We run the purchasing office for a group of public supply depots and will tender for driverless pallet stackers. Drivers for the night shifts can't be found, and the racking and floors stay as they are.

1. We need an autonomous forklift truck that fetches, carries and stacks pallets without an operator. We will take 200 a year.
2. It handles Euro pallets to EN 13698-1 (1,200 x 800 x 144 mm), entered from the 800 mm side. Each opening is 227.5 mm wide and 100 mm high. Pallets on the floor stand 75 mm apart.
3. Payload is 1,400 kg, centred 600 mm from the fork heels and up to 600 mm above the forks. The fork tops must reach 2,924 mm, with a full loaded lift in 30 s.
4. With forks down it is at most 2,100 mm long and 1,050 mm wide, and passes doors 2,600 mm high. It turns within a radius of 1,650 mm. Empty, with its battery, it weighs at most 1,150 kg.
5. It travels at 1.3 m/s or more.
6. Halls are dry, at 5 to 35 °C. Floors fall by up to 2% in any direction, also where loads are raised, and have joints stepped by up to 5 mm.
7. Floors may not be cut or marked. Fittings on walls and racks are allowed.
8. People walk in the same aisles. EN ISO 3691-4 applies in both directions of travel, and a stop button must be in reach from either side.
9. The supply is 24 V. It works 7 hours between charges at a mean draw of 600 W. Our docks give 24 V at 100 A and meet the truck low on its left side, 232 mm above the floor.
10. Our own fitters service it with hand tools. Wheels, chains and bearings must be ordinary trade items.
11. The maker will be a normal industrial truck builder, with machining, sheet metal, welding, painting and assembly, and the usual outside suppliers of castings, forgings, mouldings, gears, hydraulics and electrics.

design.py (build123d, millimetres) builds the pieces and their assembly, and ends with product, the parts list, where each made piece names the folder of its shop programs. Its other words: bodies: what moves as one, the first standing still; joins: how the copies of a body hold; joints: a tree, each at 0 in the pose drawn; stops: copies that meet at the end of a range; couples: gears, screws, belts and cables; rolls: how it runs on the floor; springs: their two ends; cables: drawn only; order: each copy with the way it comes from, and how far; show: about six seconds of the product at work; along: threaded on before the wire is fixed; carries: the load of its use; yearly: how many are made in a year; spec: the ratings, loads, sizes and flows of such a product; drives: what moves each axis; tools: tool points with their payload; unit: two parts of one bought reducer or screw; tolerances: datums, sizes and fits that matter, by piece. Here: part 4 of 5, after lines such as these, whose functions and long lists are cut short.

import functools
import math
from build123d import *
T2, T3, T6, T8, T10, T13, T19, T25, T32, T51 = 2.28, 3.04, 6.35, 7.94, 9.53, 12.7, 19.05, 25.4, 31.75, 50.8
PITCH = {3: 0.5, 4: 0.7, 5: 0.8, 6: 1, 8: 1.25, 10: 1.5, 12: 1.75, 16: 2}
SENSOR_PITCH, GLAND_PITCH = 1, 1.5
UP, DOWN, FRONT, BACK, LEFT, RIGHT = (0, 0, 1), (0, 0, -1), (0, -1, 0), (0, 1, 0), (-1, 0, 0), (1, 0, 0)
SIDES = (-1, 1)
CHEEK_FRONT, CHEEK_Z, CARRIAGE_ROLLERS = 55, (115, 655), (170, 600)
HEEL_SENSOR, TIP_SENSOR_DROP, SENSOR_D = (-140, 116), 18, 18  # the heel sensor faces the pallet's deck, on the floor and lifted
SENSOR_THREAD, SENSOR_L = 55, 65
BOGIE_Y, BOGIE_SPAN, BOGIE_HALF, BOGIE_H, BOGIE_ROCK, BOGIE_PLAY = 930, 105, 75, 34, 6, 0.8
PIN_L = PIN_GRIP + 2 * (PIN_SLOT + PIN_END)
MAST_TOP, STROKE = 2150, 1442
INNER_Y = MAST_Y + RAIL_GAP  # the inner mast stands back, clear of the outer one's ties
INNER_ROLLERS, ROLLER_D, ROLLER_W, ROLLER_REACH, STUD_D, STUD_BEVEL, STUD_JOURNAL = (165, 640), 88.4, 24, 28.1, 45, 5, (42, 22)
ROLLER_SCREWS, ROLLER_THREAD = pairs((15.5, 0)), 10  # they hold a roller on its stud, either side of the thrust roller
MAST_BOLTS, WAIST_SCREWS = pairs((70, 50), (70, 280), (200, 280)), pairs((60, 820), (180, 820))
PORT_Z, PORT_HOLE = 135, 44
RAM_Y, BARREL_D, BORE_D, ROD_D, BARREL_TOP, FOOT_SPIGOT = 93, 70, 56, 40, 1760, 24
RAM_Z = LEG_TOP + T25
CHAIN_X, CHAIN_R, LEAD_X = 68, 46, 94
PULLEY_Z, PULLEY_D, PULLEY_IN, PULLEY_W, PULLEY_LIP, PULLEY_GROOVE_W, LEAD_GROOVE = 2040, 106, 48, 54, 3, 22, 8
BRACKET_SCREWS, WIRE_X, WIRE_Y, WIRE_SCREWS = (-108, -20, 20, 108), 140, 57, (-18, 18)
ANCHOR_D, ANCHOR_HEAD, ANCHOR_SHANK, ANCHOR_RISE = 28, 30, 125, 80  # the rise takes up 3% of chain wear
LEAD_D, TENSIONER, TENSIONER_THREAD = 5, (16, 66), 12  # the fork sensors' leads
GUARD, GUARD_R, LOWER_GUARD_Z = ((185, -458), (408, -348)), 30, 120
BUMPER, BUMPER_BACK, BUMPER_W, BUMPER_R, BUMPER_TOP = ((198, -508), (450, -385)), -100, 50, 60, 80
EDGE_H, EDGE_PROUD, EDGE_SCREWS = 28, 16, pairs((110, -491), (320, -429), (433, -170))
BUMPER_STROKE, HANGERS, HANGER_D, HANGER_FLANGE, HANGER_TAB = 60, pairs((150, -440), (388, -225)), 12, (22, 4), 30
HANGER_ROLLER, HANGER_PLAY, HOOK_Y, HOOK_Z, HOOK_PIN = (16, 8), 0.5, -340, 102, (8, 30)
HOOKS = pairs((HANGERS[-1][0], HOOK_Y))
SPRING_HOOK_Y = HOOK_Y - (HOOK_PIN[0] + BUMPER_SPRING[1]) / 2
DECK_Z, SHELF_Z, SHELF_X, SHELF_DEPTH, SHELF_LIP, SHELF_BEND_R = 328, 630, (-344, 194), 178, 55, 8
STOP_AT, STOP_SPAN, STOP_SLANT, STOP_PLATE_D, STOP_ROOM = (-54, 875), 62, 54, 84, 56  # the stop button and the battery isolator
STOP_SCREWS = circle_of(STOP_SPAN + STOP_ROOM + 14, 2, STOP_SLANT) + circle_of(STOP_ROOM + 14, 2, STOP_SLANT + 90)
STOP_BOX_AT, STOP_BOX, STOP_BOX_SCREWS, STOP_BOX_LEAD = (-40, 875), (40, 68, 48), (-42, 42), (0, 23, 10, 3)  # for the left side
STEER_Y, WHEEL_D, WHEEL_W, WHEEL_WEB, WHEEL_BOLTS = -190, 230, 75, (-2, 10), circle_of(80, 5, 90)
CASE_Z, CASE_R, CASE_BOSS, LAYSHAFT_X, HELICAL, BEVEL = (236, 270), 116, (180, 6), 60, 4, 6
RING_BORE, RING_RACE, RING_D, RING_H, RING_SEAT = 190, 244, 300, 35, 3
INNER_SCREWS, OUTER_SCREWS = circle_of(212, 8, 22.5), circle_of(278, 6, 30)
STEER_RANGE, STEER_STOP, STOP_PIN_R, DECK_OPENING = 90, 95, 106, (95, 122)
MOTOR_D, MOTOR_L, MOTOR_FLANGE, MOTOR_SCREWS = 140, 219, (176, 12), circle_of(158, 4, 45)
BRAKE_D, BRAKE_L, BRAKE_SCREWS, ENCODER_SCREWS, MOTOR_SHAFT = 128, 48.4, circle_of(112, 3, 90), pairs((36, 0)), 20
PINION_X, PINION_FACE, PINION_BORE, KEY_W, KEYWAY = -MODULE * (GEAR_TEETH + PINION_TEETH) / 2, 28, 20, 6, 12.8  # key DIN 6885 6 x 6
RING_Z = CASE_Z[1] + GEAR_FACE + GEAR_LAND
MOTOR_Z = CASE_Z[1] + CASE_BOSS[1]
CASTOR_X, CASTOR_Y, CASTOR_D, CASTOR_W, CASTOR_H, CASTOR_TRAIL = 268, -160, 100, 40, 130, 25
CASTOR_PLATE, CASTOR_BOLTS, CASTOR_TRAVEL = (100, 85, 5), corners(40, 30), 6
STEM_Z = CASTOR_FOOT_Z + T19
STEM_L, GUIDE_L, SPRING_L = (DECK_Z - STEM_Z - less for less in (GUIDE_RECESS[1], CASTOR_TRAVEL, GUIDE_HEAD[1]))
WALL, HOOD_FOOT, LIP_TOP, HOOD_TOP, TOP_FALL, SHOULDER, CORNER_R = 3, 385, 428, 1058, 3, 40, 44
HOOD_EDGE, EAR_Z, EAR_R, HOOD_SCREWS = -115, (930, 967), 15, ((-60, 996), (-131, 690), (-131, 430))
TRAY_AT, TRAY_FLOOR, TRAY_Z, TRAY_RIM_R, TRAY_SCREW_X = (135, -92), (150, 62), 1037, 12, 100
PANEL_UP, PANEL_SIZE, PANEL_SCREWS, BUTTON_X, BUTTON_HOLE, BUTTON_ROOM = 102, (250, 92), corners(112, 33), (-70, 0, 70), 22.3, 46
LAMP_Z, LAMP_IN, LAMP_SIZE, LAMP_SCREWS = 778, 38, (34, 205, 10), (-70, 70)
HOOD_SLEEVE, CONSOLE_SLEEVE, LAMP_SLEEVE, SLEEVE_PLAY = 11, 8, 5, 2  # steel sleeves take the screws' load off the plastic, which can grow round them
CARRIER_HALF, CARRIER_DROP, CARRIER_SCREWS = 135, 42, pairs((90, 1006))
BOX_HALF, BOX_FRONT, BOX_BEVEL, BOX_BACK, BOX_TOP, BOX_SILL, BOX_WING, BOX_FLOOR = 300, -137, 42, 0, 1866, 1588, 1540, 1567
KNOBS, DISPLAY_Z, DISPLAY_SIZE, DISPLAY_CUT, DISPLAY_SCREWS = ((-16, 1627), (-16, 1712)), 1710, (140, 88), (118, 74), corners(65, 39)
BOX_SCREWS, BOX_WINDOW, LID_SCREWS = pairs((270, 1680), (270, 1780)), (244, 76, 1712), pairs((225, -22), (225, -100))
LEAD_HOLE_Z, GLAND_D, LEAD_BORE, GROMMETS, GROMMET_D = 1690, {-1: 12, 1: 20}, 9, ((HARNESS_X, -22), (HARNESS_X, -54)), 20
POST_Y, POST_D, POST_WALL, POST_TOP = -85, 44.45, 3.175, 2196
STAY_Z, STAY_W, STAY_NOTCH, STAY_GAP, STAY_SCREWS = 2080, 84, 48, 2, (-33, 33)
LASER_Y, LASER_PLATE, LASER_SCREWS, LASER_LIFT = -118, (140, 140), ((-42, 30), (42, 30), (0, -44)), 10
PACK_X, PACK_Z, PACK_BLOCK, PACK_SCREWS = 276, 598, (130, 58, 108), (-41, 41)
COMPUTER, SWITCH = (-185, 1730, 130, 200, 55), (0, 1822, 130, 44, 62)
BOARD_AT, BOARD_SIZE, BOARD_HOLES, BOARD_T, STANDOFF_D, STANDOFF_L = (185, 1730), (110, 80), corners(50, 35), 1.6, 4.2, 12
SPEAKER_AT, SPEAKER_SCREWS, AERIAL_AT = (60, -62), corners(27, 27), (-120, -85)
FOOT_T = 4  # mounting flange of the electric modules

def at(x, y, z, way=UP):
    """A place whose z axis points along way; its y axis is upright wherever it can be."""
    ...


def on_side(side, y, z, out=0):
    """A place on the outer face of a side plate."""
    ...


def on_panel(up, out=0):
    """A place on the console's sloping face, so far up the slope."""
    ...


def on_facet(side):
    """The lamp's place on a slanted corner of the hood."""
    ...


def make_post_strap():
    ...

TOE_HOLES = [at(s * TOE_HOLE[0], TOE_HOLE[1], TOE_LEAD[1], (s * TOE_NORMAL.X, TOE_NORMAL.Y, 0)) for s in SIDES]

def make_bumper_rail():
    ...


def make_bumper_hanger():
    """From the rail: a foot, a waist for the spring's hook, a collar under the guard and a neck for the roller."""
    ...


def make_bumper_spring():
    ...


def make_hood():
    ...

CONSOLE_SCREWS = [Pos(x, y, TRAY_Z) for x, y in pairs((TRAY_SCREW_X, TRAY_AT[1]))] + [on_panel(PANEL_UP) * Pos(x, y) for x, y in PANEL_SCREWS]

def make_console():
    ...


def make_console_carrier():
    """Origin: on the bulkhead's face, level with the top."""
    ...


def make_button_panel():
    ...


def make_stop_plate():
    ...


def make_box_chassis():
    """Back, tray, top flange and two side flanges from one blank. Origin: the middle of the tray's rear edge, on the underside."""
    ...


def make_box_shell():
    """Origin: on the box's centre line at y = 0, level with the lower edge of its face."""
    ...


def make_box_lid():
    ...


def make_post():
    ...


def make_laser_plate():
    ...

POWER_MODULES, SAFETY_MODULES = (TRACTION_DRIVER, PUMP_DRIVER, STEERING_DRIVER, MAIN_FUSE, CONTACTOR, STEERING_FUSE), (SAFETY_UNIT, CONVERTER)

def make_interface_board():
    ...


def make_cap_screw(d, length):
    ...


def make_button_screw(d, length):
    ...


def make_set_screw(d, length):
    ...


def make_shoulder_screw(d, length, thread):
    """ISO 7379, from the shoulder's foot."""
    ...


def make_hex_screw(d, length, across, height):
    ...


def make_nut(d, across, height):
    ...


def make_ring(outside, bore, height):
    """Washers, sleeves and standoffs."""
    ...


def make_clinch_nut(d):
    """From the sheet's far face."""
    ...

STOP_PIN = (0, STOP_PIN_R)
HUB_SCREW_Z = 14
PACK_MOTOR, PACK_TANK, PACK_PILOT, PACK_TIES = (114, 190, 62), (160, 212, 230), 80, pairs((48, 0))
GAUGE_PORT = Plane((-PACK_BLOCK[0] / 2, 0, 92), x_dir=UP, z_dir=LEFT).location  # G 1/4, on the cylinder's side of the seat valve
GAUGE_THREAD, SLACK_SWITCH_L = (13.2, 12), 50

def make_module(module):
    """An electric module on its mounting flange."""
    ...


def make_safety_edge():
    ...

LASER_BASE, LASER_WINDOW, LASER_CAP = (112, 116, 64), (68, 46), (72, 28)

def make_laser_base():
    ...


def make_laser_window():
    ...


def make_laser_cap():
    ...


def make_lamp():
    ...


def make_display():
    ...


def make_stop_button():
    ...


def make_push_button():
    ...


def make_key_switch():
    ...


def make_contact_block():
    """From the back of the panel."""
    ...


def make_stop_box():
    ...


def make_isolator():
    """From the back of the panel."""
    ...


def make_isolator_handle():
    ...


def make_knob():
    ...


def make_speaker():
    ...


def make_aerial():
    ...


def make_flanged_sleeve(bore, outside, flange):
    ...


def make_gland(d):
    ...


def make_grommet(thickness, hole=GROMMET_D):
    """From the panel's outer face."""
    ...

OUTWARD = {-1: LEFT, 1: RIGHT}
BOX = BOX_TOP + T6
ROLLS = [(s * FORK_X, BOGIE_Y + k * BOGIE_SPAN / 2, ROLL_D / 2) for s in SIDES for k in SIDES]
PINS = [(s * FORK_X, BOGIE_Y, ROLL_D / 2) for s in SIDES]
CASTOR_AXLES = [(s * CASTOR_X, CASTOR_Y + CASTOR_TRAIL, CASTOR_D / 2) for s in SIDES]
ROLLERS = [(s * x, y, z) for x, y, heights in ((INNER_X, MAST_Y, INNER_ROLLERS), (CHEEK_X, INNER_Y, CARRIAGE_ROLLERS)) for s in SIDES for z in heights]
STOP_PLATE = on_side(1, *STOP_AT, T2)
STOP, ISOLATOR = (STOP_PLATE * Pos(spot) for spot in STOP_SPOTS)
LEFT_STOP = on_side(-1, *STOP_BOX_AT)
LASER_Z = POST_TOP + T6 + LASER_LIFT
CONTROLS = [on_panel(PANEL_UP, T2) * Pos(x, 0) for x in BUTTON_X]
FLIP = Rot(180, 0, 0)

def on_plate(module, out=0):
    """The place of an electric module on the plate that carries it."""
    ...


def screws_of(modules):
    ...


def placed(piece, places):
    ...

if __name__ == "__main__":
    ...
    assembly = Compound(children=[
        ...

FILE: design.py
        Pos(0, 0, BUMPER_TOP - T6) * make_bumper_rail(),  # Bumper rail-1
        Pos(0, 0, BUMPER_TOP - T6) * make_safety_edge(),  # Safety edge-1
        *placed(make_button_screw(5, 12), [Pos(x, y, BUMPER_TOP) for x, y in EDGE_SCREWS]),  # Edge screw
        *placed(make_bumper_hanger(), [Pos(x, y, BUMPER_TOP) for x, y in HANGERS]),  # Bumper hanger
        *placed(make_button_screw(8, 16), [at(x, y, BUMPER_TOP - T6, DOWN) for x, y in HANGERS]),  # Rail screw
        *placed(make_ring(HANGER_ROLLER[0], HANGER_D + 0.02, HANGER_ROLLER[1]), [Pos(x, y, LOWER_GUARD_Z - HANGER_PLAY) for x, y in HANGERS]),  # Hanger roller
        *placed(make_ring(24, 8.4, 2), [Pos(x, y, LOWER_GUARD_Z + T10) for x, y in HANGERS]),  # Hanger washer
        *placed(make_hex_screw(8, 12, 13, 5.3), [Pos(x, y, LOWER_GUARD_Z + T10 + 2) for x, y in HANGERS]),  # Hanger screw
        *placed(make_shoulder_screw(*HOOK_PIN, 6), [at(x, y, LOWER_GUARD_Z, DOWN) for x, y in HOOKS]),  # Hook pin
        *placed(make_bumper_spring(), [at(x, SPRING_HOOK_Y, HOOK_Z, BACK) for x, _ in HOOKS]),  # Bumper spring

        Location() * make_hood(),  # Hood-1
        *placed(make_flanged_sleeve(8.4, HOOD_SLEEVE, 18), [on_side(s, y, z) for s in SIDES for y, z in HOOD_SCREWS]),  # Hood sleeve
        *placed(make_button_screw(8, 16), [on_side(s, y, z, WALL + 1) for s in SIDES for y, z in HOOD_SCREWS]),  # Hood screw
        *placed(make_lamp(), [on_facet(s) for s in SIDES]),  # Lamp strip
        *placed(make_flanged_sleeve(3.2, LAMP_SLEEVE, 10), [on_facet(s) * Pos(0, v) * FLIP for s in SIDES for v in LAMP_SCREWS]),  # Lamp sleeve
        *placed(make_button_screw(3, 10), [on_facet(s) * Pos(0, v, -WALL - 1) * FLIP for s in SIDES for v in LAMP_SCREWS]),  # Lamp screw
        Pos(0, 0, TRAY_Z - WALL) * make_console_carrier(),  # Console carrier-1
        *placed(make_clinch_nut(5), [p * FLIP * Pos(0, 0, WALL + T3) for p in CONSOLE_SCREWS]),  # Console clinch nut
        *placed(make_clinch_nut(6), [at(x, -T3, z, FRONT) for x, z in CARRIER_SCREWS]),  # Carrier clinch nut
        *placed(make_button_screw(6, 20), [at(x, T13, z, BACK) for x, z in CARRIER_SCREWS]),  # Carrier screw
        Location() * make_console(),  # Console-1
        *placed(make_ring(CONSOLE_SLEEVE, 5.3, WALL), [p * Pos(0, 0, -WALL) for p in CONSOLE_SCREWS]),  # Console sleeve
        on_panel(PANEL_UP) * make_button_panel(),  # Button panel-1
        *placed(make_button_screw(5, 12), [*CONSOLE_SCREWS[:2], *(p * Pos(0, 0, T2) for p in CONSOLE_SCREWS[2:])]),  # Console screw
        CONTROLS[0] * make_key_switch(),  # Key switch-1
        *placed(make_push_button(), CONTROLS[1:]),  # Push button
        *placed(make_contact_block(), [p * Pos(0, 0, -T2) for p in CONTROLS]),  # Contact block
        on_side(1, *STOP_AT) * make_stop_plate(),  # Stop plate-1
        *placed(make_button_screw(5, 10), [STOP_PLATE * Pos(x, y) for x, y in STOP_SCREWS]),  # Stop plate screw
        *placed(make_stop_button(), [STOP, LEFT_STOP * Pos(0, 0, STOP_BOX[2])]),  # Emergency stop button
        STOP * Pos(0, 0, -T2) * make_contact_block(),  # Stop contact block-1
        ISOLATOR * Pos(0, 0, -T2) * make_isolator(),  # Battery isolator-1
        ISOLATOR * make_isolator_handle(),  # Isolator handle-1
        LEFT_STOP * make_stop_box(),  # Stop box-1
        *placed(make_button_screw(4, 12), [LEFT_STOP * Pos(0, z, FOOT_T) for z in STOP_BOX_SCREWS]),  # Stop box screw

        Pos(0, T13, BOX_FLOOR) * make_box_chassis(),  # Box chassis-1
        *placed(make_clinch_nut(5), [p * FLIP * Pos(0, 0, FOOT_T + T3) for p in screws_of((COMPUTER, SWITCH))]),  # Module clinch nut
        *placed(make_clinch_nut(6), [at(x, y, BOX_TOP - T3, DOWN) for x, y in LID_SCREWS]),  # Lid clinch nut
        *placed(make_clinch_nut(6), [at(s * (BOX_HALF - T2 - T3), y, z, OUTWARD[-s]) for s in SIDES for y, z in KNOBS]),  # Knob clinch nut
        *placed(make_cap_screw(8, 20), [at(x, T13 - T3, z, FRONT) for x, z in BOX_SCREWS]),  # Box screw
        Pos(0, 0, BOX_SILL) * make_box_shell(),  # Box shell-1
        *placed(make_knob(), [at(s * BOX_HALF, y, z, OUTWARD[s]) for s in SIDES for y, z in KNOBS]),  # Box knob
        at(0, BOX_FRONT, DISPLAY_Z, FRONT) * make_display(),  # Display-1
        *placed(make_clinch_nut(3), [at(x, BOX_FRONT + T2, DISPLAY_Z + z, BACK) for x, z in DISPLAY_SCREWS]),  # Display clinch nut
        *placed(make_button_screw(3, 8), [at(x, BOX_FRONT - 4, DISPLAY_Z + z, FRONT) for x, z in DISPLAY_SCREWS]),  # Display screw
        on_plate(COMPUTER) * make_module(COMPUTER),  # Navigation computer-1
        on_plate(SWITCH) * make_module(SWITCH),  # Ethernet switch-1
        *placed(make_ring(STANDOFF_D, 3, STANDOFF_L), [at(BOARD_AT[0] + x, T13, BOARD_AT[1] + z, FRONT) for x, z in BOARD_HOLES]),  # Board standoff
        at(BOARD_AT[0], T13 - STANDOFF_L, BOARD_AT[1], FRONT) * make_interface_board(),  # Interface board-1
        *placed(make_button_screw(3, 8), [at(BOARD_AT[0] + x, T13 - STANDOFF_L - BOARD_T, BOARD_AT[1] + z, FRONT) for x, z in BOARD_HOLES]),  # Board screw
        Pos(*SPEAKER_AT, BOX_FLOOR + T3) * make_speaker(),  # Speaker-1
        *placed(make_button_screw(4, 12), [at(SPEAKER_AT[0] + x, SPEAKER_AT[1] + y, BOX_FLOOR, DOWN) for x, y in SPEAKER_SCREWS]),  # Speaker screw
        *placed(make_nut(4, 7, 5), [Pos(SPEAKER_AT[0] + x, SPEAKER_AT[1] + y, BOX_FLOOR + T3 + 3) for x, y in SPEAKER_SCREWS]),  # Speaker nut
        Pos(*AERIAL_AT, BOX_FLOOR) * make_aerial(),  # Aerial-1
        Pos(*AERIAL_AT, BOX_FLOOR + T3) * make_nut(12, 18, 6),  # Aerial nut-1

        *placed(make_grommet(T3), [*(at(x, y, BOX_FLOOR, DOWN) for x, y in GROMMETS), Pos(0, POST_Y, BOX_TOP)]),  # Grommet
        at(-LEAD_X, T13, LEAD_HOLE_Z, FRONT) * make_gland(GLAND_D[-1]),  # Left cable gland-1
        at(LEAD_X, T13, LEAD_HOLE_Z, FRONT) * make_gland(GLAND_D[1]),  # Right cable gland-1
        Pos(0, 0, BOX_TOP) * make_box_lid(),  # Box lid-1
        *placed(make_button_screw(6, 16), [Pos(x, y, BOX) for x, y in LID_SCREWS]),  # Lid screw
        Pos(0, POST_Y, BOX) * make_post(),  # Post-1
        Pos(0, LASER_Y, POST_TOP) * make_laser_plate(),  # Laser plate-1
        Pos(0, POST_Y, POST_TOP + T6) * make_grommet(T6),  # Post grommet-1
        at(0, POST_Y - POST_D / 2, STAY_Z + T25 / 2, FRONT) * make_post_strap(),  # Post strap-1
        *placed(make_button_screw(6, 20), [at(x, POST_Y - POST_D / 2 - T6, STAY_Z + T25 / 2, FRONT) for x in STAY_SCREWS]),  # Post strap screw
        *placed(make_set_screw(5, 35), [at(x, LASER_Y + y, LASER_Z + 9 - 35, DOWN) for x, y in LASER_SCREWS]),  # Laser stud
        *placed(make_nut(5, 8, 4.7), [at(x, LASER_Y + y, z, way) for z, way in ((POST_TOP + T6, UP), (POST_TOP, DOWN)) for x, y in LASER_SCREWS]),  # Levelling nut
        Pos(0, LASER_Y, LASER_Z) * make_laser_base(),  # Navigation laser base-1
        Pos(0, LASER_Y, LASER_Z + LASER_BASE[2]) * make_laser_window(),  # Navigation laser window-1
        Pos(0, LASER_Y, LASER_Z + LASER_BASE[2] + LASER_WINDOW[1]) * make_laser_cap(),  # Navigation laser cap-1
    ])


# ---------------------------------------------------------------- product

S355, S235 = "structural steel S355", "mild steel S235"
BLACK, GREY, YELLOW = "#26272b paint", "#c3c8d2 paint", "#f4f008"


def made(material, finish, *names, **more):
    return {name: {"folder": name.lower().replace(" ", "_"), "material": material, "finish": finish, **more} for name in names}


def standard(size, *names, **more):
    return {name: {"bought": size, **more} for name in names}


def locked(size, *names):
    return standard(f"{size} with thread lock", *names)


def unit(sold_as, *parts):
    """A bought unit; each part is (name, material, finish, grams) and its threads, if it has any."""
    return {name: {"bought": sold_as, "material": material, "finish": finish, "grams": grams, **({"threads": threads} if threads else {})}
            for name, material, finish, grams, *threads in parts}


def thread(male, d, start, end, pitch=None):
    return {"male": male, "d": d, "pitch": pitch or PITCH[d], "from": list(start), "to": list(end)}


def tapped(d, spots, start, end):
    return [thread(False, d, (x, y, start), (x, y, end)) for x, y in spots]


def tie_bolts(male, length):
    return [thread(male, 6, (x, PACK_BLOCK[1] / 2, PACK_MOTOR[2]), (x, PACK_BLOCK[1] / 2 - length, PACK_MOTOR[2])) for x, _ in PACK_TIES]


def copies(name, *numbers):
    return [f"{name}-{k}" for k in numbers]


def all_of(name, count):
    return copies(name, *range(1, count + 1))


def one(*names):
    return [f"{name}-1" for name in names]


def joined(how, piece, *others):
    return [[piece, other, how] for other in others]


def put(what, way=None, travel=60, **more):
    what = [what] if isinstance(what, str) else what
    return {"put": what, **({"from": list(way), "travel": travel} if way else {}), **more}


def way_of(place):
    return tuple(Plane(place).z_dir)


def hinge(name, on, centre, axis, **more):
    return {"name": name, "type": "hinge", "on": on, "moves": name, "at": list(centre), "axis": list(axis), **more}


CIRCLIP = {"material": "spring steel", "finish": "blackened spring steel", "flexible": True}
BUTTON_THREAD = thread(True, 22, (0, 0, 0), (0, 0, -13), 1.5)
NUT_THREAD = thread(False, 22, (0, 0, 0), (0, 0, -13), 1.5)

PIECES = {
    **made(S355, BLACK, "Outer upright", "Lower tie", "Waist tie", "Box tie", "Top tie", "Top lug", "Mast foot", "Leg", "Leg cheek", "Bogie plate",
           "Chain bracket", "Cross head", "Post stay", "Post strap",
           "Carriage plate", "Carriage cheek", "Chain lug", "Fork", "Fork rib", "Bulkhead", "Left side plate", "Right side plate", "Deck", "Castor foot"),
    **made(S235, BLACK, "Fork nose", "Fork flank", "Skirt", "Toe wall", "Upper guard", "Lower guard", "Battery shelf", "Fork conduit",
           "Box chassis", "Button panel", "Cylinder strap"),
    **made(S355, GREY, "Left inner upright", "Right inner upright", "Inner tie", "Top plate", "Chain keeper"),
    **made(S235, "#a3a8b5 paint", "Box lid", "Post", "Laser plate"),
    **made(S235, YELLOW + " paint", "Box shell", "Stop plate"),
    **made(S235, "zinc steel", "Console carrier", "Wheel spacer", "Castor shim", "Bumper hanger"),
    **made("alloy steel 42CrMo4", "ground steel", "Pivot pin", "Axle", "Castor stem"),
    **made("steel C45", "blackened steel", "Chain pulley", "Steering gear", "Castor guide"),
    **made("alloy steel 42CrMo4", "blackened steel", "Pulley shaft", "Steering pinion"),
    **made("alloy steel 42CrMo4", "blackened steel", "Chain anchor", threads=[thread(True, 16, (0, 0, -ANCHOR_SHANK), (0, 0, -5))]),
    **made("spring steel", "blackened steel", "Castor spring", "Bumper spring"),
    **made("aluminium 5052-H32", "aluminium", "Power plate", "Safety plate"),
    **made("aluminium 5052-H32", "#eef1f6 paint", "Bumper rail"),
    **made("ABS", YELLOW + " plastic", "Hood"),
    **made("ABS", "#e4e8ef plastic", "Console"),
    **made("FR4", "green", "Interface board"),

    **locked("ISO4762 M16x40", "Stem screw"),
    **locked("ISO4762 M16x30", "Mast bolt"),
    **unit("countersunk socket screw M16 x 50, 10.9, with thread lock", ("Foot screw", "steel", "zinc steel", 96, thread(True, 16, (0, 0, -10), (0, 0, -50)))),
    **locked("ISO10642 M10x40", "Guide screw"),
    **locked("ISO10642 M12x30", "Waist screw"),
    **locked("ISO10642 M5x12", "Roller screw"),
    **locked("ISO4762 M12x25", "Wheel bolt"),
    **locked("ISO4762 M12x16", "Steering stop"),
    **locked("ISO4762 M10x120", "Power pack screw"),
    **locked("ISO4762 M10x65", "Inner ring screw"),
    **locked("ISO4762 M10x40", "Outer ring screw"),
    **locked("ISO4762 M10x35", "Head screw", "Bracket screw"),
    **locked("ISO4762 M10x20", "Cylinder screw"),
    **locked("ISO4762 M8x25", "Motor screw", "Castor bolt"),
    **locked("ISO4762 M8x20", "Box screw"),
    **locked("ISO4762 M8x16", "Pinion screw"),
    **locked("ISO4762 M6x60", "Brake screw"),
    **locked("ISO4762 M6x35", "Height encoder screw"),
    **locked("ISO4762 M6x30", "Charging block screw"),
    **locked("ISO4762 M6x20", "Servo screw"),
    **locked("ISO4762 M5x35", "Loop clamp screw"),
    **locked("ISO4762 M4x10", "Wheel encoder screw"),
    **locked("ISO4017 M8x12", "Hanger screw"),
    **locked("ISO7380 M8x16", "Rail screw"),
    **locked("ISO7380 M8x12", "Battery screw"),
    **standard("ISO7380 M8x16 with nylon patch", "Hood screw", finish="blackened steel"),
    **locked("ISO7380 M6x16", "Plate screw", "Strap screw", "Lid screw"),
    **locked("ISO7380 M6x20", "Carrier screw", "Post strap screw"),
    **locked("ISO7380 M5x12", "Scanner screw", "Edge screw"),
    **standard("ISO7380 M5x12 with nylon patch", "Console screw", finish="blackened steel"),
    **standard("ISO7380 M5x10 with nylon patch", "Module screw", "Stop plate screw"),
    **standard("ISO7380 M4x12", "Speaker screw", finish="blackened steel"),
    **standard("ISO7380 M4x12 with nylon patch", "Stop box screw"),
    **standard("ISO7380 M3x10 with nylon patch", "Lamp screw"),
    **standard("ISO7380 M3x8 with nylon patch", "Display screw", "Board screw", finish="blackened steel"),
    **locked("ISO4026 M10x12", "Set screw"),
    **locked("ISO4026 M5x35", "Laser stud"),
    **locked("ISO4026 M3x4", "Hub screw"),
    **standard("ISO4032 M16", "Anchor nut"),
    **standard("ISO4035 M16", "Anchor lock nut"),
    **standard("ISO4035 M12", "Aerial nut"),
    **locked("ISO4032 M5", "Levelling nut"),
    **standard("ISO10511 M4", "Speaker nut"),
    **standard("CLINCH M6", "Carrier clinch nut", "Lid clinch nut", "Knob clinch nut"),
    **standard("CLINCH M5", "Console clinch nut", "Module clinch nut"),
    **standard("CLINCH M3", "Display clinch nut"),
    **unit("hardened dowel pin 12 m6 x 40, steel, ISO 8734", ("Bracket dowel", "hardened steel", "ground steel", 35)),
    **unit("anchor pin for leaf chain BL534, 5.94 x 33, hardened, with head", ("Anchor pin", "hardened steel", "ground steel", 8)),
    **standard("split pin 1.6 x 12 to ISO 1234, zinc-plated, legs opened", "Split pin", material="steel", finish="zinc steel", grams=0.1),
    **unit("shoulder screw 8 x 30, M6, ISO 7379, 12.9, with thread lock", ("Hook pin", "steel", "blackened steel", 19, thread(True, 6, (0, 0, 0), (0, 0, -11)))),
    **unit("sensor lock nut M18 x 1, 24 across flats, 4 high",
           ("Sensor nut", "brass", "nickel", 8, thread(False, SENSOR_D, (0, 0, 0), (0, 0, 4), SENSOR_PITCH))),
    **standard("STANDOFF M3x12", "Board standoff"),
    **unit("large washer ISO 7093 M10, 10.5 x 30 x 2.5", ("Cylinder washer", "steel", "zinc steel", 12)),
    **unit("large washer ISO 7093 M8, 8.4 x 24 x 2", ("Pinion washer", "steel", "zinc steel", 6)),
    **standard("large washer ISO 7093 M8, 8.4 x 24 x 2, stainless", "Hanger washer", material="stainless steel", finish="steel", grams=6),
    **unit("large washer ISO 7093 M16, 17 x 50 x 3", ("Stem washer", "steel", "zinc steel", 41)),
    **unit("wrapped composite bush 40 x 44 x 40", ("Stem bush", "steel, bronze and PTFE", "bronze", 80)),
    **unit("sintered bronze bush 12 x 16 x 8", ("Hanger roller", "sintered bronze", "bronze", 4.6)),
    **unit("spring-loaded cable tensioner M12 x 1.5 for 5 mm cable, 30 N, 45 mm travel",
           ("Lead tensioner", "brass", "nickel", 70, thread(True, TENSIONER_THREAD, (0, 0, 0), (0, 0, -12), GLAND_PITCH))),
    **unit("self-lubricating bronze bush 16 x 18 x 12", ("Pivot bush", "bronze", "bronze", 5.4)),
    **unit("flanged spacer sleeve 8.4 x 11 x 3, flange 18 x 1", ("Hood sleeve", "steel", "blackened steel", 2.5)),
    **unit("flanged spacer sleeve 3.2 x 5 x 3, flange 10 x 1", ("Lamp sleeve", "steel", "zinc steel", 0.8)),
    **unit("spacer sleeve 5.3 x 8 x 3", ("Console sleeve", "steel", "zinc steel", 0.7)),
    **unit("cable gland M12 x 1.5", ("Left cable gland", "PA6", "black plastic", 4, thread(True, GLAND_D[-1], (0, 0, 0), (0, 0, -9), GLAND_PITCH))),
    **unit("cable gland M20 x 1.5 with a three-hole insert",
           ("Right cable gland", "PA6", "black plastic", 8, thread(True, GLAND_D[1], (0, 0, 0), (0, 0, -9), GLAND_PITCH))),
    **standard("shaft circlip DIN 471 16 x 1, groove 15.2 x 1.1", "Pin circlip", **CIRCLIP, grams=0.8),
    **standard("shaft circlip DIN 471 30 x 1.5, groove 28.6 x 1.6", "Shaft circlip", **CIRCLIP, grams=3.2),
    **standard("bore circlip DIN 472 62 x 2, groove 65 x 2.15", "Bore circlip", **CIRCLIP, grams=12),
    **unit("parallel key DIN6885 A 6 x 6 x 20, steel C45", ("Pinion key", "steel C45", "steel", 5)),
    **unit("parallel key DIN6885 A 6 x 6 x 18, steel C45", ("Brake key", "steel C45", "steel", 4.6)),
    **unit("knurled thumb screw M6 x 12 with nylon patch and collar, head 24 x 15",
           ("Box knob", "steel", "blackened steel", 28, thread(True, 6, (0, 0, 0), (0, 0, -12)))),
    **unit("push-in rubber cable sleeve, bore 15, for a 20 mm hole in 3 mm sheet", ("Grommet", "rubber", "black rubber", 2)),
    **unit("push-in rubber cable sleeve, bore 15, for a 20 mm hole in 6 mm plate", ("Post grommet", "rubber", "black rubber", 2.5)),
    **unit("push-in rubber cable sleeve, bore 15, for a 20 mm hole in 10 mm plate", ("Toe grommet", "rubber", "black rubber", 3)),
    **unit("push-in rubber cable sleeve, bore 33, for a 38 mm hole in 25 mm plate", ("Deck grommet", "rubber", "black rubber", 11)),
    **unit("split cable clamp for three 9 mm and two 5 mm cables", ("Loop clamp", "PA6", "black plastic", 38)),
    **unit("self-adhesive cable trunking 40 x 16 with clip-on lid, cut to length", ("Trunking", "PVC", "black plastic", 85)),

    **unit("deep groove ball bearing 6206-2RS, 30 x 62 x 16, static 11.2 kN", ("Pulley bearing inner ring", "bearing steel", "ground steel", 90),
           ("Pulley bearing outer ring", "bearing steel", "ground steel", 110)),
    **unit("combined mast roller bearing 88.4 x 45, radial 23 kN, with adjustable side thrust roller and weld-in stud, slide fit, for two M5 screws",
           ("Roller stud", S355, "steel", 400, *tapped(5, ROLLER_SCREWS, STUD_JOURNAL[1], STUD_JOURNAL[1] - ROLLER_THREAD)), ("Roller hub", "bearing steel", "ground steel", 260), ("Guide roller", "bearing steel", "ground steel", 640)),
    **unit("polyurethane load wheel 85 x 70, two ball bearings 6204, 750 kg",
           ("Load wheel tread", "polyurethane", "#ecece4 plastic", 200), ("Load wheel core", "steel", "steel", 950),
           ("Load wheel bearings", "bearing steel", "steel", 210)),
    **unit("heavy swivel castor 100 x 40, polyurethane on steel, 130 high, 450 kg rolling, 1000 kg standing",
           ("Castor plate", "steel", "zinc steel", 430), ("Castor fork", "steel", "zinc steel", 700), ("Castor wheel", "polyurethane", "grey plastic", 1100)),
    **unit("polyurethane drive wheel 230 x 75 on cast iron, 5 bolts, 1400 kg", ("Drive wheel rim", "cast iron", "dark grey paint", 5200),
           ("Drive wheel tread", "polyurethane", "#8c3a1e plastic", 1150)),
    **unit("single-acting hydraulic lift cylinder 56/40 x 1442, 200 bar, polyurethane rod seal and wiper",
           ("Lift cylinder barrel", "steel", "#4a4f5a paint", 21000,
            thread(False, 16.7, (0, -BARREL_D / 2 - 3, PORT_Z - RAM_Z), (0, 11 - BARREL_D / 2, PORT_Z - RAM_Z), 1.337), *tapped(10, [(0, 0)], -T25, 20 - T25)),
           ("Lift cylinder rod", "steel, hard chromed", "chrome", 18600)),
    **unit("hose burst valve G 3/8 with banjo, 250 bar", ("Burst valve", "steel", "zinc steel", 320, thread(True, 16.7, (0, 0, 0), (0, 0, -12), 1.337))),
    **unit("leaf chain BL534, 15.875 pitch, 49 kN", ("Leaf chain end", "alloy steel", "blackened steel", 90)),
    **unit("hydraulic power pack 24 V 3 kW, 9 l/min, 160 bar, 6 l tank, with relief, seat and proportional lowering valves and pressure sensor",
           ("Power pack block", "aluminium", "aluminium", 4600, *tie_bolts(False, 12),
            thread(False, GAUGE_THREAD[0], GAUGE_PORT.position, (GAUGE_PORT * Pos(0, 0, -GAUGE_THREAD[1] - 2)).position, 1.337)),
           ("Power pack motor", "steel", "black paint", 10500, *tie_bolts(True, 10)),
           ("Power pack tank", "HDPE", "#e6e2d2 plastic", 6000)),  # with its oil
    # The hanging carriage makes 18 bar and the inner mast alone 6, so the switch opens as soon as the chains go slack
    **unit("hydraulic pressure switch G 1/4, opens under 10 bar, bears 300 bar, M12 plug",
           ("Slack chain switch", "steel", "zinc steel", 110, thread(True, GAUGE_THREAD[0], (0, 0, 0), (0, 0, -GAUGE_THREAD[1]), 1.337))),
    **unit("helical and bevel wheel gearbox 24 to 1, 400 N m, tapered roller bearings, lip seals, oil bath",
           ("Gearbox case", "cast iron", "dark grey paint", 14500, *tapped(10, INNER_SCREWS, CASE_Z[1], CASE_Z[1] - 19),
            *tapped(8, MOTOR_SCREWS, MOTOR_Z, MOTOR_Z - 14)),
           ("Gearbox output", "case-hardened steel", "steel", 3100, *tapped(12, WHEEL_BOLTS, WHEEL_WEB[1], WHEEL_WEB[1] + 15)),
           ("Gearbox layshaft", "case-hardened steel", "steel", 980), ("Gearbox input", "case-hardened steel", "steel", 90)),
    **unit("AC traction motor 24 V 1.5 kW, 3000 rpm, 4.8 N m, 14 N m peak",
           ("Traction motor stator", "steel and copper", "#30343c paint", 11500, *tapped(6, BRAKE_SCREWS, MOTOR_L, MOTOR_L - 14)),
           ("Traction motor rotor", "steel", "steel", 5200)),
    **unit("spring-applied motor brake 16 N m, 24 V 30 W, with encoder seat",
           ("Brake body", "steel", "zinc steel", 2350, *tapped(4, ENCODER_SCREWS, BRAKE_L, BRAKE_L - 9)),
           ("Brake disc", "steel hub, aluminium disc with linings", "black linings", 255)),
    **unit("hollow shaft safety encoder 58 mm, bore 20, two channels, 24 V", ("Wheel encoder body", "aluminium", "black paint", 210),
           ("Wheel encoder hub", "steel", "steel", 50, thread(False, 3, (0, -14, HUB_SCREW_Z), (0, -MOTOR_SHAFT / 2, HUB_SCREW_Z)))),
    **unit("four-point slewing bearing 190 x 300 x 35 with lip seals, static 150 kN",
           ("Slewing bearing inner ring", "bearing steel", "ground steel", 4700, *tapped(12, [STOP_PIN], RING_H - 2, RING_H - 20)),
           ("Slewing bearing outer ring", "bearing steel", "ground steel", 6000, *tapped(10, OUTER_SCREWS, RING_H, 0))),
    **unit("servo gear motor 24 V 400 W with motor encoder and two-channel multi-turn safety encoder, planetary 50 to 1, 50 N m, 60 rpm",
           ("Steering servo", "steel and aluminium", "black paint", 4200),
           ("Steering servo shaft", "steel", "steel", 550, *tapped(8, [(0, 0)], 0.5 - PINION_FACE, 16.5 - PINION_FACE))),
    **unit("draw-wire absolute safety encoder 2 m, two outputs, CAN, 24 V",
           ("Height encoder", "aluminium", "#2b2f38 paint", 420, *tapped(6, [(x, 0) for x in WIRE_SCREWS], 0, 11))),
    **unit("wire end stud M6", ("Wire end", "steel", "zinc steel", 12, thread(True, 6, (0, 0, 0), (0, 0, -10)))),
    **unit("photoelectric sensor M18 x 1, 24 V, M12 plug",
           ("Fork sensor", "brass", "nickel", 55, thread(True, SENSOR_D, (0, 0, 0), (0, 0, -SENSOR_THREAD), SENSOR_PITCH))),
    **unit("lithium iron phosphate battery 25.6 V 200 Ah with protection board, 400 A fuse, thermistor, CAN, two handles and a fused, relay-switched charge port",
           ("Battery", "steel case", "#2e3b55 paint", 48000)),
    **unit("battery plug 350 A, two poles and CAN pins, keyed red", ("Battery plug", "PC", "red plastic", 520)),
    **unit("battery isolator switch 48 V 350 A, lockable, for a 22 mm hole",
           ("Battery isolator", "PA6-GF30", "black plastic", 260, NUT_THREAD), ("Isolator handle", "PA6", "red plastic", 30, BUTTON_THREAD)),
    **unit("battery plug 175 A, two poles, keyed grey", ("Charge plug", "PC", "grey plastic", 240)),
    **unit("AC traction controller 24 V 250 A with brake output and safe torque off, CAN", ("Traction controller", "aluminium", "black plastic", 2000)),
    **unit("pump motor controller 24 V 250 A with valve outputs and safe torque off, CAN", ("Pump controller", "aluminium", "black plastic", 1500)),
    **unit("servo driver 24 V 50 A peak with safe torque off, CAN", ("Steering driver", "aluminium", "dark grey plastic", 450)),
    **unit("fuse holder with a 250 A fuse and a 10 A branch fuse on one stud", ("Main fuse", "PA6-GF30", "black plastic", 210)),
    **unit("fuse 60 A in its holder", ("Steering fuse", "PA6-GF30", "black plastic", 60)),
    **unit("contactor 24 V 300 A with mirror contact and coil suppressor", ("Main contactor", "PA6-GF30", "grey plastic", 600)),
    **unit("safety controller 24 V 12 W, two channels, with speed and position monitor, Ethernet and CAN", ("Safety controller", "PC", "#e8c51c plastic", 1100)),
    **unit("isolated DC converter 24 V to 24 V 150 W with remote on input", ("DC converter", "aluminium", "aluminium", 480)),
    **unit("fanless navigation computer 24 V 35 W with wireless module, CAN and Ethernet", ("Navigation computer", "aluminium", "dark grey paint", 1500)),
    **unit("Ethernet switch 24 V 15 W, powers the laser over its cable", ("Ethernet switch", "aluminium", "#27508c paint", 260)),
    **unit("automatic charging contact block 24 V 100 A", ("Charging block", "PA6-GF30", "#d3d7df plastic", 700),
           ("Charging contacts", "copper", "#2c2a2a paint", 220)),
    **unit("safety laser scanner 270 degrees, 24 V 4 W", ("Safety scanner", "aluminium", "black paint", 210),
           ("Safety scanner window", "PC", "black plastic", 60)),
    **unit("navigation laser scanner 360 degrees, 24 V 10 W, Ethernet",
           ("Navigation laser base", "aluminium", "#c3c8d2 paint", 750, *tapped(5, LASER_SCREWS, 0, 11)),
           ("Navigation laser window", "PC", "#7a1024 plastic", 120), ("Navigation laser cap", "aluminium", "#e4e8ef paint", 110)),
    **unit("pressure-sensitive safety edge 28 x 50 on its carrier, two channels",
           ("Safety edge", "rubber EPDM", "black rubber", 1700, *tapped(5, EDGE_SCREWS, 0, -8))),
    **unit("LED signal lamp strip, three colours, 24 V 3 W, with M3 brass inserts",
           ("Lamp strip", "PC", "#eef1fb plastic", 70, *tapped(3, [(0, v) for v in LAMP_SCREWS], 0, LAMP_SIZE[2] - 1.5))),
    **unit("touch display 5 inch, 24 V 4 W", ("Display", "PC", "#0c0c18 plastic", 260)),
    **unit("speaker 66 mm, 8 ohm 5 W", ("Speaker", "steel", "black paint", 110)),
    **unit("puck aerial 2.4 and 5 GHz, M12 stud", ("Aerial", "ASA", "black plastic", 45, thread(True, 12, (0, 0, 0), (0, 0, 14)))),
    **unit("emergency stop button 22 mm, 40 mm head, twist release", ("Emergency stop button", "PA6", "red plastic", 28, BUTTON_THREAD)),
    **unit("industrial push button 22 mm, momentary, flush", ("Push button", "PA6", "black plastic", 15, BUTTON_THREAD)),
    **unit("panel key switch 22 mm, 2 positions, maintained", ("Key switch", "PA6", "black plastic", 36, BUTTON_THREAD)),
    **unit("contact block 1 NO with mounting nut, 22 mm", ("Contact block", "PA6", "grey plastic", 22, NUT_THREAD)),
    **unit("contact block 2 NC with mounting nut, 22 mm", ("Stop contact block", "PA6", "grey plastic", 32, NUT_THREAD)),
    **unit("slim button box 40 x 100 with contact block 2 NC and rear gland, 22 mm",
           ("Stop box", "PC", "#e8c51c plastic", 110, thread(False, 22, (0, 0, STOP_BOX[2]), (0, 0, STOP_BOX[2] - 13), 1.5))),
}

HANDS = {1: "left", 2: "right"}
INNER_UPRIGHTS = {1: "Left inner upright-1", 2: "Right inner upright-1"}
PAIR = {1: (1, 2), 2: (3, 4)}  # the two copies of each side, where there are four
QUAD = {1: (1, 2, 3, 4), 2: (5, 6, 7, 8)}

BODIES = {
    "frame": one("Bulkhead"),
    "inner mast": [*INNER_UPRIGHTS.values(), *one("Inner tie", "Top plate", "Lift cylinder rod", "Cross head", "Pulley shaft", "Wire end"),
                   *all_of("Chain keeper", 2), *all_of("Roller stud", 4), *all_of("Roller hub", 4), *all_of("Roller screw", 8), *all_of("Head screw", 4),
                   *all_of("Set screw", 2), *all_of("Pulley bearing inner ring", 4), *all_of("Shaft circlip", 2)],
    "carriage": [*one("Carriage plate"), *all_of("Fork rib", 4),
                 *(c for n in ("Carriage cheek", "Chain lug", "Fork", "Fork nose", "Fork conduit", "Lead tensioner") for c in all_of(n, 2)),
                 *all_of("Fork flank", 4), *all_of("Fork sensor", 3), *all_of("Sensor nut", 3), *(c for n in ("Roller stud", "Roller hub") for c in copies(n, 5, 6, 7, 8)),
                 *copies("Roller screw", *range(9, 17)),
                 *(c for n in ("Chain anchor", "Anchor lock nut", "Anchor nut", "Leaf chain end", "Anchor pin", "Split pin") for c in copies(n, 3, 4))],
    "bumper": [*one("Bumper rail", "Safety edge"), *all_of("Edge screw", len(EDGE_SCREWS)),
               *(c for n in ("Bumper hanger", "Rail screw", "Hanger roller", "Hanger washer", "Hanger screw") for c in all_of(n, 4))],
    "steering": [*one("Gearbox case", "Traction motor stator", "Brake body", "Wheel encoder body", "Steering gear", "Slewing bearing inner ring",
                      "Steering stop"),
                 *all_of("Motor screw", 4), *all_of("Brake screw", 3), *all_of("Wheel encoder screw", 2), *all_of("Inner ring screw", 8)],
    "drive wheel": [*one("Gearbox output", "Drive wheel rim", "Drive wheel tread"), *all_of("Wheel bolt", 5)],
    "layshaft": one("Gearbox layshaft"),
    "traction rotor": one("Traction motor rotor", "Gearbox input", "Brake disc", "Brake key", "Wheel encoder hub", "Hub screw"),
    "steering pinion": one("Steering servo shaft", "Steering pinion", "Pinion key", "Pinion washer", "Pinion screw"),
    **{f"{hand} pulley": [f"Chain pulley-{k}", f"Bore circlip-{k}", *copies("Pulley bearing outer ring", *PAIR[k])] for k, hand in HANDS.items()},
    **{f"{hand} bogie": [*(c for n in ("Bogie plate", "Pivot bush", "Axle", "Load wheel bearings") for c in copies(n, *PAIR[k])),
                         *copies("Wheel spacer", *QUAD[k])] for k, hand in HANDS.items()},
    **{f"load wheel {k}": [f"Load wheel tread-{k}", f"Load wheel core-{k}"] for k in range(1, 5)},
    **{f"{hand} castor strut": [*(f"{n}-{k}" for n in ("Castor stem", "Stem washer", "Stem screw", "Castor foot", "Foot screw", "Castor plate")),
                                *copies("Castor shim", *QUAD[k]), *copies("Castor bolt", *QUAD[k])] for k, hand in HANDS.items()},
    **{f"{hand} castor fork": [f"Castor fork-{k}"] for k, hand in HANDS.items()},
    **{f"{hand} castor wheel": [f"Castor wheel-{k}"] for k, hand in HANDS.items()},
    **{f"guide roller {k}": [f"Guide roller-{k}"] for k in range(1, 9)},
}

# All welds are MAG fillet welds but three. At a fork's heel the top and its bends are welded through from both sides before conduit and ribs
# go in, and the outer toe is ground and crack-tested. A leg's underside is groove-welded to the lower tie; the fillets at its root are 8 mm,
# which the lowered carriage clears. The roller studs are groove-welded, and ground flush in the inner uprights.
JOINS = [
    *(j for k in HANDS for j in (
        *joined("weld", f"Outer upright-{k}", *one("Lower tie", "Waist tie", "Box tie", "Mast foot"), f"Leg-{k}", f"Top lug-{k}"),
        *joined("weld", f"Leg-{k}", *one("Lower tie", "Mast foot"), *copies("Leg cheek", *PAIR[k])),
        *joined("weld", f"Top lug-{k}", "Top tie-1"),
        *joined("weld", INNER_UPRIGHTS[k], "Inner tie-1", "Top plate-1", *copies("Roller stud", *PAIR[k])),
        *joined("weld", "Top plate-1", f"Chain keeper-{k}"),
        *joined("weld", "Carriage plate-1", f"Carriage cheek-{k}", f"Chain lug-{k}", f"Fork-{k}", *copies("Fork rib", *PAIR[k])),
        *joined("weld", f"Fork-{k}", f"Fork nose-{k}", f"Fork conduit-{k}", *copies("Fork rib", *PAIR[k]), *copies("Fork flank", *PAIR[k])),
        *joined("weld", f"Fork nose-{k}", *copies("Fork flank", *PAIR[k])),
        *joined("weld", f"Carriage cheek-{k}", *copies("Roller stud", *(n + 4 for n in PAIR[k]))),
        *joined("press", f"Chain pulley-{k}", *copies("Pulley bearing outer ring", *PAIR[k])),
        *joined("press", f"Castor guide-{k}", *copies("Stem bush", *PAIR[k])),
        *joined("press", f"Bracket dowel-{k}", "Box tie-1", "Chain bracket-1"),
        *([f"Bogie plate-{n}", f"Pivot bush-{n}", "press"] for n in PAIR[k]))),
    *joined("weld", "Top tie-1", "Post stay-1"),
    *joined("weld", "Mast foot-1", "Lower tie-1"),
    *joined("weld", "Bulkhead-1", *one("Deck", "Left side plate", "Right side plate", "Battery shelf")),
    *(j for side in one("Left side plate", "Right side plate") for j in joined("weld", side, *one("Deck", "Toe wall", "Skirt"))),
    *joined("weld", "Toe wall-1", "Upper guard-1", "Lower guard-1"),
    *joined("weld", "Skirt-1", "Upper guard-1", "Deck-1"),
    *joined("weld", "Post-1", "Box lid-1", "Laser plate-1"),
    # Standoffs and clinch nuts are pressed until the sheet flows into their grooves
    *joined("press", "Box chassis-1", *all_of("Board standoff", 4), *all_of("Module clinch nut", 6), *all_of("Lid clinch nut", 4),
            *all_of("Knob clinch nut", 4)),
    *joined("press", "Box shell-1", *all_of("Display clinch nut", 4)),
    *joined("press", "Console carrier-1", *all_of("Console clinch nut", 6), *all_of("Carrier clinch nut", 2)),
    *joined("press", "Battery-1", "Battery plug-1", "Charge plug-1"),  # the plugs are held by their sprung contacts and pull out by hand
    *joined("snap", "Box chassis-1", *all_of("Grommet", 3)),
    *joined("snap", "Deck-1", *all_of("Deck grommet", 3)),
    *joined("snap", "Toe wall-1", *all_of("Toe grommet", 2)),
    *joined("snap", "Laser plate-1", "Post grommet-1"),
    *joined("glue", "Outer upright-2", "Trunking-1"),
]

JOINTS = [
    {"name": "mast", "type": "slide", "on": "frame", "moves": "inner mast", "at": [0, RAM_Y, BARREL_TOP], "axis": UP, "range": [0, STROKE]},
    {"name": "lift", "type": "slide", "on": "inner mast", "moves": "carriage", "at": [0, INNER_Y, sum(CARRIAGE_ROLLERS) / 2], "axis": UP, "range": [0, STROKE]},
    {"name": "bumper", "type": "slide", "on": "frame", "moves": "bumper", "at": [0, (HANGERS[0][1] + HANGERS[-1][1]) / 2, LOWER_GUARD_Z], "axis": BACK,
     "range": [0, BUMPER_STROKE]},
    hinge("steering", "frame", (0, STEER_Y, RING_Z + RING_H / 2), UP, range=[-STEER_RANGE, STEER_RANGE]),
    hinge("steering pinion", "frame", (PINION_X, STEER_Y, DECK_Z), UP),
    hinge("drive wheel", "steering", (0, STEER_Y, WHEEL_D / 2), RIGHT),
    hinge("layshaft", "steering", (LAYSHAFT_X, STEER_Y, CASE_Z[0]), UP),
    hinge("traction rotor", "steering", (0, STEER_Y, MOTOR_Z), UP),
    *(j for (k, hand), s in zip(HANDS.items(), SIDES) for j in (
        hinge(f"{hand} pulley", "inner mast", (s * CHAIN_X, RAM_Y, PULLEY_Z), RIGHT),
        hinge(f"{hand} bogie", "frame", PINS[k - 1], RIGHT, range=[-BOGIE_ROCK, BOGIE_ROCK], holds_by="load"),  # the floor sets it
        {"name": f"{hand} castor strut", "type": "slide", "on": "frame", "moves": f"{hand} castor strut", "at": [s * CASTOR_X, CASTOR_Y, STEM_Z + STEM_L / 2],
         "axis": UP, "range": [0, CASTOR_TRAVEL]},
        hinge(f"{hand} castor fork", f"{hand} castor strut", (s * CASTOR_X, CASTOR_Y, CASTOR_H), UP),
        hinge(f"{hand} castor wheel", f"{hand} castor fork", CASTOR_AXLES[k - 1], RIGHT))),
    *(hinge(f"load wheel {k + 1}", f"{HANDS[k // 2 + 1]} bogie", centre, RIGHT) for k, centre in enumerate(ROLLS)),
    *(hinge(f"guide roller {k + 1}", "inner mast" if k < 4 else "carriage", centre, RIGHT) for k, centre in enumerate(ROLLERS)),
]

SIDE_WAY = {k: way_of(on_side(s, 0, 0)) for k, s in zip(HANDS, SIDES)}
OUT = {1: LEFT, 2: RIGHT}
PANEL_WAY = way_of(on_panel(0))
PANEL_BACK = tuple(-v for v in PANEL_WAY)
MODULE_SCREWS = [len(screws_of(group)) for group in (POWER_MODULES, SAFETY_MODULES, (COMPUTER, SWITCH))]


def module_screw_copies(group):
    first = sum(MODULE_SCREWS[:group])
    return copies("Module screw", *range(first + 1, first + MODULE_SCREWS[group] + 1))


def each_side(steps):
    return [step for k in HANDS for step in steps(k)]


def group(name, *steps):
    return {"group": name, "steps": list(steps)}


def rollers(first):
    """Four from this one on: all studs are welded in before any bearing goes on."""
    places = [(first + n - 1, OUT[k]) for k in HANDS for n in PAIR[k]]
    return [*(put(f"Roller stud-{n}", way, 30) for n, way in places), *(put([f"Roller hub-{n}", f"Guide roller-{n}"], way, 30) for n, way in places),
            *(put(copies("Roller screw", 2 * n - 1, 2 * n), way, 20) for n, way in places)]


def pinned(k, side, *approach):
    return [put(f"Pivot pin-{k}", path=[(side * PIN_L, 0, 0), *approach]),
            *(put(f"Pin circlip-{2 * k - (s < 0)}", path=[(10 * s, 0, 0), *approach]) for s in SIDES)]


def anchor(k):
    return group(f"anchor {k}", put(f"Chain anchor-{k}"), put(f"Anchor lock nut-{k}", DOWN, ANCHOR_SHANK), put(f"Leaf chain end-{k}", UP, 30),
                 put(f"Anchor pin-{k}", LEFT, 36), put(f"Split pin-{k}", in_place="opened"))


# Chains, hose and harness go in before the covers, and the battery's plugs last of them; as cables they have no steps
ORDER = [
    group("load frame", put("Lower tie-1"), put(all_of("Leg", 2), BACK), put("Mast foot-1", UP), *each_side(lambda k: [put(f"Outer upright-{k}", OUT[k])]),
          put(one("Waist tie", "Box tie"), FRONT), *each_side(lambda k: [put(f"Top lug-{k}", OUT[k])]), put("Top tie-1", FRONT),
          put("Post stay-1", FRONT),
          put(copies("Leg cheek", 1, 3), LEFT, 30), put(copies("Leg cheek", 2, 4), RIGHT, 30)),
    group("chassis", put("Bulkhead-1"), put(one("Deck", "Battery shelf"), FRONT), put("Left side plate-1", LEFT),
          put("Right side plate-1", RIGHT),
          put("Toe wall-1", FRONT), put("Lower guard-1", FRONT, 250), put("Upper guard-1", FRONT, 250), put("Skirt-1", FRONT, 250)),
    *(anchor(k) for k in range(1, 5)),
    *each_side(lambda k: [group(f"fork {k}", put(f"Fork-{k}"), put(f"Fork nose-{k}", DOWN), put(copies("Fork flank", *PAIR[k]), DOWN))]),
    group("carriage", put("Carriage plate-1"), put(all_of("Chain lug", 2), FRONT), put(all_of("Carriage cheek", 2), FRONT), put("@fork 1", BACK),
          put("@fork 2", BACK), put(all_of("Fork conduit", 2), DOWN), put(all_of("Fork rib", 4), DOWN),
          *rollers(5), put(all_of("Fork sensor", 3), BACK), put(all_of("Sensor nut", 3), FRONT, 50),
          put("@anchor 3", UP, 420), put("@anchor 4", UP, 420), put(copies("Anchor nut", 3, 4), DOWN, 260),
          put(all_of("Lead tensioner", 2), DOWN, 20)),
    *each_side(lambda k: [group(f"pulley {k}", put(f"Chain pulley-{k}"),
                                *(put([f"Pulley bearing {ring} ring-{n}" for ring in ("inner", "outer")], OUT[k]) for n in PAIR[k]),
                                put(f"Bore circlip-{k}", OUT[k], 25))]),
    group("head", put("Cross head-1"), put("Pulley shaft-1", RIGHT, 140), put("Set screw-1", FRONT, 18),
          *each_side(lambda k: [put(f"@pulley {k}", OUT[k], 45), put(f"Shaft circlip-{k}", OUT[k], 20)])),
    group("inner mast", put("Inner tie-1"), *each_side(lambda k: [put(INNER_UPRIGHTS[k], OUT[k])]), put("Top plate-1", UP),
          put(all_of("Chain keeper", 2), DOWN),
          *rollers(1),
          put("Wire end-1", DOWN, 20), put("@head", path=[(0, 0, -40), (0, 150, 0)]), put(all_of("Head screw", 4), UP, 40), put("@carriage", DOWN, 600)),
    *each_side(lambda k: [group(f"bogie {k}", put(copies("Axle", *PAIR[k])),
                                *(put([f"Load wheel {part}-{n}" for part in ("tread", "core", "bearings")], RIGHT, 100) for n in PAIR[k]),
                                put(copies("Wheel spacer", *QUAD[k][::2]), LEFT, 30), put(copies("Wheel spacer", *QUAD[k][1::2]), RIGHT, 30),
                                *(put(f"{name}-{n}", way, 20) for name in ("Bogie plate", "Pivot bush") for n, way in zip(PAIR[k], (LEFT, RIGHT))))]),
    *each_side(lambda k: [group(f"stem {k}", put(f"Castor foot-{k}"), put(f"Castor stem-{k}", UP, 20), put(f"Foot screw-{k}", DOWN, 55)),
                          group(f"castor {k}", put(f"Castor guide-{k}"), *(put(f"Stem bush-{n}", way, 70) for n, way in zip(PAIR[k], (DOWN, UP))),
                                put(f"Castor spring-{k}", DOWN, 140), put(f"@stem {k}", DOWN, 150), put(f"Stem washer-{k}", UP, 30),
                                put(f"Stem screw-{k}", UP, 70),  # it draws the spring up to its preload
                                *(put(f"Castor shim-{n}", DOWN, 10) for n in reversed(QUAD[k])),
                                put([f"Castor {part}-{k}" for part in ("plate", "fork", "wheel")], DOWN, 30), put(copies("Castor bolt", *QUAD[k]), DOWN, 30))]),
    group("chain bracket", put("Chain bracket-1"), put("Height encoder-1", UP), put(all_of("Height encoder screw", 2), DOWN, 40), put("@anchor 1", UP, 80),
          put("@anchor 2", UP, 80), put(all_of("Anchor nut", 2), DOWN, 35)),
    group("drive unit", put(one("Gearbox case", "Gearbox output", "Gearbox layshaft", "Gearbox input")),
          put(one("Drive wheel rim", "Drive wheel tread"), LEFT, 160), put(all_of("Wheel bolt", 5), LEFT, 30),
          put(one("Traction motor stator", "Traction motor rotor"), UP, 30), put(all_of("Motor screw", 4), UP, 30), put("Steering gear-1", UP, 260),
          put(one("Slewing bearing inner ring", "Slewing bearing outer ring"), UP, 260), put([*all_of("Inner ring screw", 8), "Steering stop-1"], UP, 70),
          put("Brake key-1", RIGHT, 10), put(one("Brake body", "Brake disc"), UP, 80), put(all_of("Brake screw", 3), UP, 65),
          put(one("Wheel encoder body", "Wheel encoder hub"), UP, 30), put(all_of("Wheel encoder screw", 2), UP, 15),
          put("Hub screw-1", FRONT, 25)),
    group("power plate", put("Power plate-1"),
          put(one("Traction controller", "Pump controller", "Steering driver", "Main fuse", "Main contactor", "Steering fuse"), FRONT),
          put(module_screw_copies(0), FRONT, 15)),
    group("safety plate", put("Safety plate-1"), put(one("Safety controller", "DC converter"), FRONT), put(module_screw_copies(1), FRONT, 15)),
    group("bumper", put("Bumper rail-1"), put("Safety edge-1", DOWN), put(all_of("Edge screw", len(EDGE_SCREWS)), UP, 15),
          put(all_of("Bumper hanger", 4), UP, 15), put(all_of("Rail screw", 4), DOWN, 20), put(all_of("Hanger roller", 4), UP, 15)),
    group("stop plate", put("Stop plate-1"), put(one("Emergency stop button", "Isolator handle"), SIDE_WAY[2], 20),
          put(one("Stop contact block", "Battery isolator"), tuple(-v for v in SIDE_WAY[2]), 20)),
    group("laser", put(one("Navigation laser base", "Navigation laser window", "Navigation laser cap")), put(all_of("Laser stud", 3), DOWN, 15),
          put(all_of("Levelling nut", 3), DOWN, 25)),
    group("carrier", put("Console carrier-1"), put(copies("Console clinch nut", 1, 2), DOWN, 10), put(copies("Console clinch nut", 3, 4, 5, 6), PANEL_BACK, 10),
          put(all_of("Carrier clinch nut", 2), FRONT, 10)),
    group("hood", put("Hood-1"), *each_side(lambda k: [put(f"Lamp strip-{k}", way_of(on_facet(SIDES[k - 1])), 20),
          *(put(copies(name, *PAIR[k]), way_of(on_facet(SIDES[k - 1]) * FLIP), 12) for name in ("Lamp sleeve", "Lamp screw"))])),
    group("button panel", put("Button panel-1"), put(["Key switch-1", *all_of("Push button", 2)], PANEL_WAY, 20),
          put(all_of("Contact block", 3), PANEL_BACK, 20)),
    group("box shell", put("Box shell-1"), put(all_of("Display clinch nut", 4), BACK, 10), put("Display-1", FRONT, 40),
          put(all_of("Display screw", 4), FRONT, 12)),
    group("control box", put("Box chassis-1"), put([*all_of("Board standoff", 4), *all_of("Module clinch nut", 6)], BACK, 15),
          put(all_of("Lid clinch nut", 4), DOWN, 10),
          *each_side(lambda k: [put(copies("Knob clinch nut", *PAIR[k]), OUT[3 - k], 10)]),
          put([*all_of("Grommet", 2), "Aerial-1", *all_of("Speaker screw", 4)], DOWN, 20), put("Grommet-3", UP, 20),
          *(put(what, path=[(0, 0, 45), (0, -120, 0)]) for what in (one("Aerial nut", "Speaker"), all_of("Speaker nut", 4))),
          put(one("Navigation computer", "Ethernet switch", "Interface board"), FRONT, 160),
          put([*module_screw_copies(2), *all_of("Board screw", 4)], FRONT, 15)),
    group("post", put("Box lid-1"), put("Post-1", UP), put("Laser plate-1", UP), put("Post grommet-1", UP, 15), put("@laser", UP),
          put(copies("Levelling nut", 4, 5, 6), DOWN, 15)),

    put("@load frame"),
    *each_side(lambda k: [put(f"@bogie {k}", BACK, 200), *pinned(k, SIDES[k - 1], (0, 0, 100))]),
    put("@chassis", FRONT), put(all_of("Mast bolt", 2), path=[(0, -35, 0), (0, 0, -80)]),
    put(copies("Mast bolt", 3, 4, 5, 6), path=[(0, -70, 0), (0, 0, -300)]), put(all_of("Waist screw", len(WAIST_SCREWS)), FRONT, 35),
    put(one("Lift cylinder barrel", "Lift cylinder rod"), UP, 40), put("Cylinder washer-1", DOWN, 10), put("Cylinder screw-1", DOWN, 25),
    put("@inner mast", UP, MAST_TOP), put("Set screw-2", FRONT, 18), put("Burst valve-1", FRONT, 110),
    put("@chain bracket", path=[(0, 0, -260), (0, -200, 0)]), put(all_of("Bracket screw", 4), FRONT, 40), put(all_of("Bracket dowel", 2), FRONT, 45),
    put("Cylinder strap-1", BACK, 40), put(all_of("Strap screw", 2), BACK, 40),
    *(put(f"@castor {k}", DOWN, 340) for k in HANDS), put(all_of("Guide screw", 8), path=[(0, 0, 100), (0, -300, 0)]),
    put(all_of("Deck grommet", 3), UP, 40), *each_side(lambda k: [put(f"Toe grommet-{k}", way_of(TOE_HOLES[k - 1]), 20)]), put("Trunking-1", FRONT, 20),
    put("@power plate", path=[(0, -180, 0), (0, 0, 400)]), put(all_of("Plate screw", 4), path=[(0, -200, 0), (0, 0, 400)]),
    put("Loop clamp-1", FRONT, 60), put(all_of("Loop clamp screw", 2), DOWN, 40),
    put(one("Power pack block", "Power pack motor", "Power pack tank"), path=[(0, 0, 50), (0, -200, 0), (0, 0, 670)]),
    put(all_of("Power pack screw", 2), FRONT, 125), put("Slack chain switch-1", LEFT, 15),
    put("@drive unit", DOWN, 580), put(all_of("Outer ring screw", len(OUTER_SCREWS)), UP, 700),
    put(one("Steering servo", "Steering servo shaft"), path=[(0, 0, 88), (0, -50, 0), (0, 0, 400)]), put(all_of("Servo screw", 4), UP, 700),
